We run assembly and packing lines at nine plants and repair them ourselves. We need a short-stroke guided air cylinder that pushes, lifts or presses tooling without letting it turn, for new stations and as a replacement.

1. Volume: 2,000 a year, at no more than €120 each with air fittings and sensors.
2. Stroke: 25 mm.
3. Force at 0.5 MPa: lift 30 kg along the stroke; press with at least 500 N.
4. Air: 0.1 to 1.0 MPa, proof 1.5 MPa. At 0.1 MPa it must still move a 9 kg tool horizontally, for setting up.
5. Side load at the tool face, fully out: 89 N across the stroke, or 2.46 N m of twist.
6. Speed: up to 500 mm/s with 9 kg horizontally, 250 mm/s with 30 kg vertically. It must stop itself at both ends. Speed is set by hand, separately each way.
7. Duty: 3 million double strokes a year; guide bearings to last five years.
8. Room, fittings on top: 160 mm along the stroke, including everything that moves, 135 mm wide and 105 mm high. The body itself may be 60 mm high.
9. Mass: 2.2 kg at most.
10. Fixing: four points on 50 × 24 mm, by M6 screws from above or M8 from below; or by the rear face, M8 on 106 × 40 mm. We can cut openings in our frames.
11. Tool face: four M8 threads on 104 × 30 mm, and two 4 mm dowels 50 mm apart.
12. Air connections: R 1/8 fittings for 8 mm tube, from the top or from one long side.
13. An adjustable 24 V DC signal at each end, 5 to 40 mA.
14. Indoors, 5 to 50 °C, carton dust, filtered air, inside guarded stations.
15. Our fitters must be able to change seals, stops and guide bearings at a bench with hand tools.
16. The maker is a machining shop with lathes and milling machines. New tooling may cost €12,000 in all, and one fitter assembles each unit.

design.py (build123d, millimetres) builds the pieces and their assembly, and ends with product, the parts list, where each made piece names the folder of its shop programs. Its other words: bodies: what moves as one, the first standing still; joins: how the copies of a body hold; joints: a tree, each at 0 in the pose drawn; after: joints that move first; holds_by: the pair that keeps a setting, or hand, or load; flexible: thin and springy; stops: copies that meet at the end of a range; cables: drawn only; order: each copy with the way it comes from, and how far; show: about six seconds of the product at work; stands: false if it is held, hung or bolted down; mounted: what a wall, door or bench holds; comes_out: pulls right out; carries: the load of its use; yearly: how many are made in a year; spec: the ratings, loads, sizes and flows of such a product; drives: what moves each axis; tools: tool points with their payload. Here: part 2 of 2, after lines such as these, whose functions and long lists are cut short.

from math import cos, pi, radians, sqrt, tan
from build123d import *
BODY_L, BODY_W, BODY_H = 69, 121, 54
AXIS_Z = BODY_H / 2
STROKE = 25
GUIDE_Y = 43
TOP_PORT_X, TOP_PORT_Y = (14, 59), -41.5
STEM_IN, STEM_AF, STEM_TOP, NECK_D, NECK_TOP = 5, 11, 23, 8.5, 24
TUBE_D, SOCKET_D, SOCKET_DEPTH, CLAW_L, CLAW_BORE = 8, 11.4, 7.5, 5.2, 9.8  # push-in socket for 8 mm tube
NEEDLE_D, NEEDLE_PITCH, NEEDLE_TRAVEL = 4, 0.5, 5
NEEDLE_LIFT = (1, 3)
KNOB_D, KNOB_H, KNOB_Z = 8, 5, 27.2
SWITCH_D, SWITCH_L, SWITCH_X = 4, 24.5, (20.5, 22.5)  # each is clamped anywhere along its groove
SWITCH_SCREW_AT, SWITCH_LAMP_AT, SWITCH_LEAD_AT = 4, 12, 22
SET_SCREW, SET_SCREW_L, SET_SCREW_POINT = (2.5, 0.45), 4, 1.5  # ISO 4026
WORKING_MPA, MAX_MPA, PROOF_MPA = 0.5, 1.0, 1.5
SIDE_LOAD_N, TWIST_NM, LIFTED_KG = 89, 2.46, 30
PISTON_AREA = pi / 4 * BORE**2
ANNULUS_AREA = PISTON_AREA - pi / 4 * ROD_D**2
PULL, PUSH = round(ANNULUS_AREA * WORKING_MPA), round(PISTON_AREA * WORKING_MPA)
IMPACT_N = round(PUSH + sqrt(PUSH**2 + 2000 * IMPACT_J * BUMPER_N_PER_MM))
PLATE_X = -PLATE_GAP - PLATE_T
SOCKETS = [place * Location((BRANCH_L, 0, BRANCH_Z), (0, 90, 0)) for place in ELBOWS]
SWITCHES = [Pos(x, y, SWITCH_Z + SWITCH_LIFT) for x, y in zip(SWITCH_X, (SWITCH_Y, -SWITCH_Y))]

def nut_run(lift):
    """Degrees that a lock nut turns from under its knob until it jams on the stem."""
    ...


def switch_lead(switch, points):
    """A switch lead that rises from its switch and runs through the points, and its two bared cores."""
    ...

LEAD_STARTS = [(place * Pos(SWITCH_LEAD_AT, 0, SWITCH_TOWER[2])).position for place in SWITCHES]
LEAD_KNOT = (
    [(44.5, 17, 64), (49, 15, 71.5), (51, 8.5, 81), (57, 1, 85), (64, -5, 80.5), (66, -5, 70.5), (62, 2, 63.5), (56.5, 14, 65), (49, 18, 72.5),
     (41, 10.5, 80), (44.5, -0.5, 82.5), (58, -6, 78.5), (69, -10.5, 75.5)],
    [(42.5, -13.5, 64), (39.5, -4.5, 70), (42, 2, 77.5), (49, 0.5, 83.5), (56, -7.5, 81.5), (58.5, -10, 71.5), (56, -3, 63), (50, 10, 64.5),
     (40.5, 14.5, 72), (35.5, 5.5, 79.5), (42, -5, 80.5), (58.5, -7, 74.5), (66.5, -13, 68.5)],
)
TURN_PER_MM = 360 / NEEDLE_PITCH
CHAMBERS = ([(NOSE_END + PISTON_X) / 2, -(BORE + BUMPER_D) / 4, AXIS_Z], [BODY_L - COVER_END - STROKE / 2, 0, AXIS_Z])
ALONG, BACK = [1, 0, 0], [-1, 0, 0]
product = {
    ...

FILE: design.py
    "joints": [
        {"name": "stroke", "type": "slide", "on": "body", "moves": "slide", "at": [0, 0, AXIS_Z], "axis": BACK, "range": [-STROKE, 0]},
        *[{"name": f"needle {n}", "type": "screw", "on": "body", "moves": f"needle {n}", "at": [x, TOP_PORT_Y, BODY_H + NECK_TOP], "axis": [0, 0, 1],
           "pitch": NEEDLE_PITCH, "range": [-lift * TURN_PER_MM, (NEEDLE_TRAVEL - lift) * TURN_PER_MM], "holds_by": [f"Needle O-ring-{n}", f"Controller stem-{n}"]}
          for n, x, lift in zip((1, 2), TOP_PORT_X, NEEDLE_LIFT)],
        *[{"name": f"lock nut {n}", "type": "screw", "on": f"needle {n}", "moves": f"lock nut {n}", "at": [x, TOP_PORT_Y, BODY_H + KNOB_Z], "axis": [0, 0, 1],
           "pitch": NEEDLE_PITCH, "range": [-nut_run(lift), 0]}
          for n, x, lift in zip((1, 2), TOP_PORT_X, NEEDLE_LIFT)],
        *[{"name": f"switch {n}", "type": "slide", "on": "body", "moves": f"switch {n}", "at": list(place.position), "axis": ALONG,
           "range": [-x - SWITCH_L - 1, BODY_L - x + 1], "comes_out": True, "after": {f"switch screw {n}": 360}, "holds_by": [f"Switch screw-{n}", "Body-1"]}
          for n, x, place in zip((1, 2), SWITCH_X, SWITCHES)],
        *[{"name": f"switch screw {n}", "type": "screw", "on": f"switch {n}", "moves": f"switch screw {n}",
           "at": list((place * Pos(SWITCH_SCREW_AT, 0, 0)).position), "axis": [0, 0, 1], "pitch": SET_SCREW[1], "range": [0, 10 * 360], "comes_out": True}
          for n, place in zip((1, 2), SWITCHES)],
    ],
    "stops": [
        {"joint": "stroke", "at": 0, "between": ["Piston-1", "Bumper-1"]},
        {"joint": "stroke", "at": -STROKE, "between": ["Magnet holder-1", "Bumper-2"]},
        *[{"joint": f"needle {n}", "at": -lift * TURN_PER_MM, "between": [f"Needle-{n}", f"Controller stem-{n}"]} for n, lift in zip((1, 2), NEEDLE_LIFT)],
        *[{"joint": f"lock nut {n}", "at": -nut_run(lift), "between": [f"Lock nut-{n}", f"Controller stem-{n}"]} for n, lift in zip((1, 2), NEEDLE_LIFT)],
    ],
    # Rated is the pull at 0.5 MPa (the push is 628 N), peak the pull at 1 MPa.
    "drives": [{"joint": "stroke", "by": ["Body-1", "Piston-1"], "rated": PULL, "peak": round(ANNULUS_AREA * MAX_MPA), "speed": 500, "brake": False}],
    # The payload is the limit across the rods; along them it lifts 30 kg, with the controllers set to stay within IMPACT_J.
    # The plate closes to 10 mm from the body and the guide rods come out behind it, so the machine's guard has to keep fingers out.
    "tools": [{"on": "End plate-1", "at": [PLATE_X, 0, AXIS_Z], "payload_kg": round(SIDE_LOAD_N / 9.81)}],
    # Air: 0.1 to 1 MPa from an outside 5/2 valve, 230 l/min through each controller. The rear controller feeds the
    # head end (out), the front one the rod end (back). The machine's stop button dumps this supply.
    # 24 V DC, 5 to 40 mA, from two inputs of the machine's controller: each reed switch has its own two-core lead,
    "cables": [cable for n, start, knot in zip((1, 2), LEAD_STARTS, LEAD_KNOT) for cable in switch_lead(f"switch {n}", [start, *knot])],
    "order": [
        {"put": ["Body-1"]},
        {"put": ["Gallery ball-1", "Gallery ball-2"], "from": ALONG, "travel": 10},
        {"group": "piston", "steps": [
            {"put": ["Piston rod-1"]},
            {"put": ["Piston-1"], "from": ALONG, "travel": 15},
            {"put": ["Piston seal-1"], "from": ALONG, "travel": 15},
            {"put": ["Piston O-ring-1"], "from": ALONG, "travel": 10},
            {"group": "magnet", "steps": [{"put": ["Magnet holder-1"]}, {"put": ["Magnet ring-1"], "from": BACK, "travel": 10}]},
            {"put": ["@magnet"], "from": ALONG, "travel": 10},
            {"put": ["Piston screw-1"], "from": ALONG, "travel": 30},
        ]},
        # The greased piston goes in from the front, so that its seal meets only ramps.
        {"put": ["@piston"], "from": BACK, "travel": 45},
        {"group": "rod end", "steps": [
            {"put": ["Rod cover-1"]},
            {"put": ["Rod bush-1"], "from": ALONG, "travel": 15},
            {"put": ["Rod seal-1"], "from": BACK, "travel": 10},
            {"put": ["Cover O-ring-1"], "from": ALONG, "travel": 15},
            {"put": ["Bumper-1"], "from": ALONG, "travel": 10},
        ]},
        {"put": ["@rod end"], "from": BACK, "travel": 60},
        {"put": ["Cover ring-1"], "from": BACK, "travel": 45},
        {"group": "head end", "steps": [
            {"put": ["Head cover-1"]},
            {"put": ["Cover O-ring-2"], "from": BACK, "travel": 10},
            {"put": ["Bumper-2"], "from": BACK, "travel": 10},
        ]},
        {"put": ["@head end"], "from": ALONG, "travel": 20},
        {"put": ["Cover ring-2"], "from": ALONG, "travel": 10},
        # A mandrel pushes each bushing home; its thin shell takes the size of the H7 seat.
        {"put": ["Ball bushing-1", "Ball bushing-2"], "from": BACK, "travel": 70},
        {"put": ["Ball bushing-3", "Ball bushing-4"], "from": BACK, "travel": 40},
        {"put": ["Wiper-1", "Wiper-2"], "from": BACK, "travel": 15},
        {"put": ["Guide ring-1", "Guide ring-2"], "from": BACK, "travel": 10},
        {"put": ["Guide rod-1", "Guide rod-2"], "from": BACK, "travel": 75},
        {"put": ["End plate-1"], "from": BACK, "travel": 10},
        # All three plate screws are tightened with the plate retracted and the rods lined up by their bearings.
        # A spanner in the 10 mm gap holds each rod by its flats.
        {"put": ["Guide screw-1", "Guide screw-2"], "from": BACK, "travel": 30},
        {"put": ["Plate bolt-1"], "from": BACK, "travel": 30},
        # Plugs and controllers go in with thread sealant.
        {"put": ["Port plug-1", "Port plug-2"], "from": [0, -1, 0], "travel": 10},
        *[{"put": [f"{part}-{n}" for part in ("Controller stem", "Controller elbow", "Check seal", "Tube seal", "Tube claw", "Release collar",
                                              "Needle", "Needle O-ring", "Lock nut")] + [f"Stem O-ring-{2 * n - 1}", f"Stem O-ring-{2 * n}"],
           "from": [0, 0, 1], "travel": 15} for n in (1, 2)],
        *[{"put": [f"Reed switch-{n}", f"Switch lamp-{n}"], "from": ALONG, "travel": 55} for n in (1, 2)],
        {"put": ["Switch screw-1", "Switch screw-2"], "from": [0, 0, 1], "travel": 10},
        {"put": ["Label-1"], "from": [0, 0, 1], "travel": 10},
    ],
    "show": [
        {"move": {"stroke": -STROKE}, "seconds": 1},
        {"move": {"stroke": 0}, "seconds": 1},
        {"move": {"needle 2": (NEEDLE_LIFT[0] - NEEDLE_LIFT[1]) * TURN_PER_MM}, "seconds": 0.8},
        {"move": {f"lock nut {n}": -nut_run(NEEDLE_LIFT[0]) for n in (1, 2)}, "seconds": 0.7},
        {"move": {"stroke": -STROKE}, "seconds": 1.5},
        {"move": {"stroke": 0}, "seconds": 1},
    ],
    "carries": [{"on": ["End plate-1"], "newtons": SIDE_LOAD_N}],
    "stands": False,
    "mounted": ["Body-1"],  # by its underside, or by its rear face on a plate with two 18 mm clearance holes for the guide rods
    "spec": {
        "grams": 1870,  # estimate: 1.8 kg bare, with controllers and switches
        "volts": 24,
        "size": [None, BODY_W, None],
        "mates": [["Body-1", "M8"], ["Body-1", "Rp1/8"], ["End plate-1", "M8"]],
        "work": [{"drive": "stroke", "by": "fluid", "out": "stroke", "travel": STROKE, "newtons": 10 * LIFTED_KG, "rated": PULL}],
        "loads": [
            {"in": "Body-1", "bar": 10 * PROOF_MPA},
            {"joint": "stroke", "newtons": round(PISTON_AREA * MAX_MPA)},
            *[{"on": "End plate-1", "newtons": IMPACT_N, "way": way, "at": [PLATE_X, 0, AXIS_Z]} for way in (BACK, ALONG)],
            {"on": "End plate-1", "newtons": round(1000 * TWIST_NM / GUIDE_Y), "way": [0, 0, -1], "at": [PLATE_X, GUIDE_Y, AXIS_Z]},
        ],
        "flows": [
            {"of": "air", "bar": 10 * MAX_MPA, "in": list((socket * Pos(0, 0, -SOCKET_DEPTH - 1)).position), "out": chamber, "bore": 2,
             "open": {f"needle {n}": (NEEDLE_TRAVEL - lift) * TURN_PER_MM}, "shut": {f"needle {n}": -lift * TURN_PER_MM}}
            for n, socket, lift, chamber in zip((1, 2), SOCKETS, NEEDLE_LIFT, CHAMBERS)
        ],
    },
}
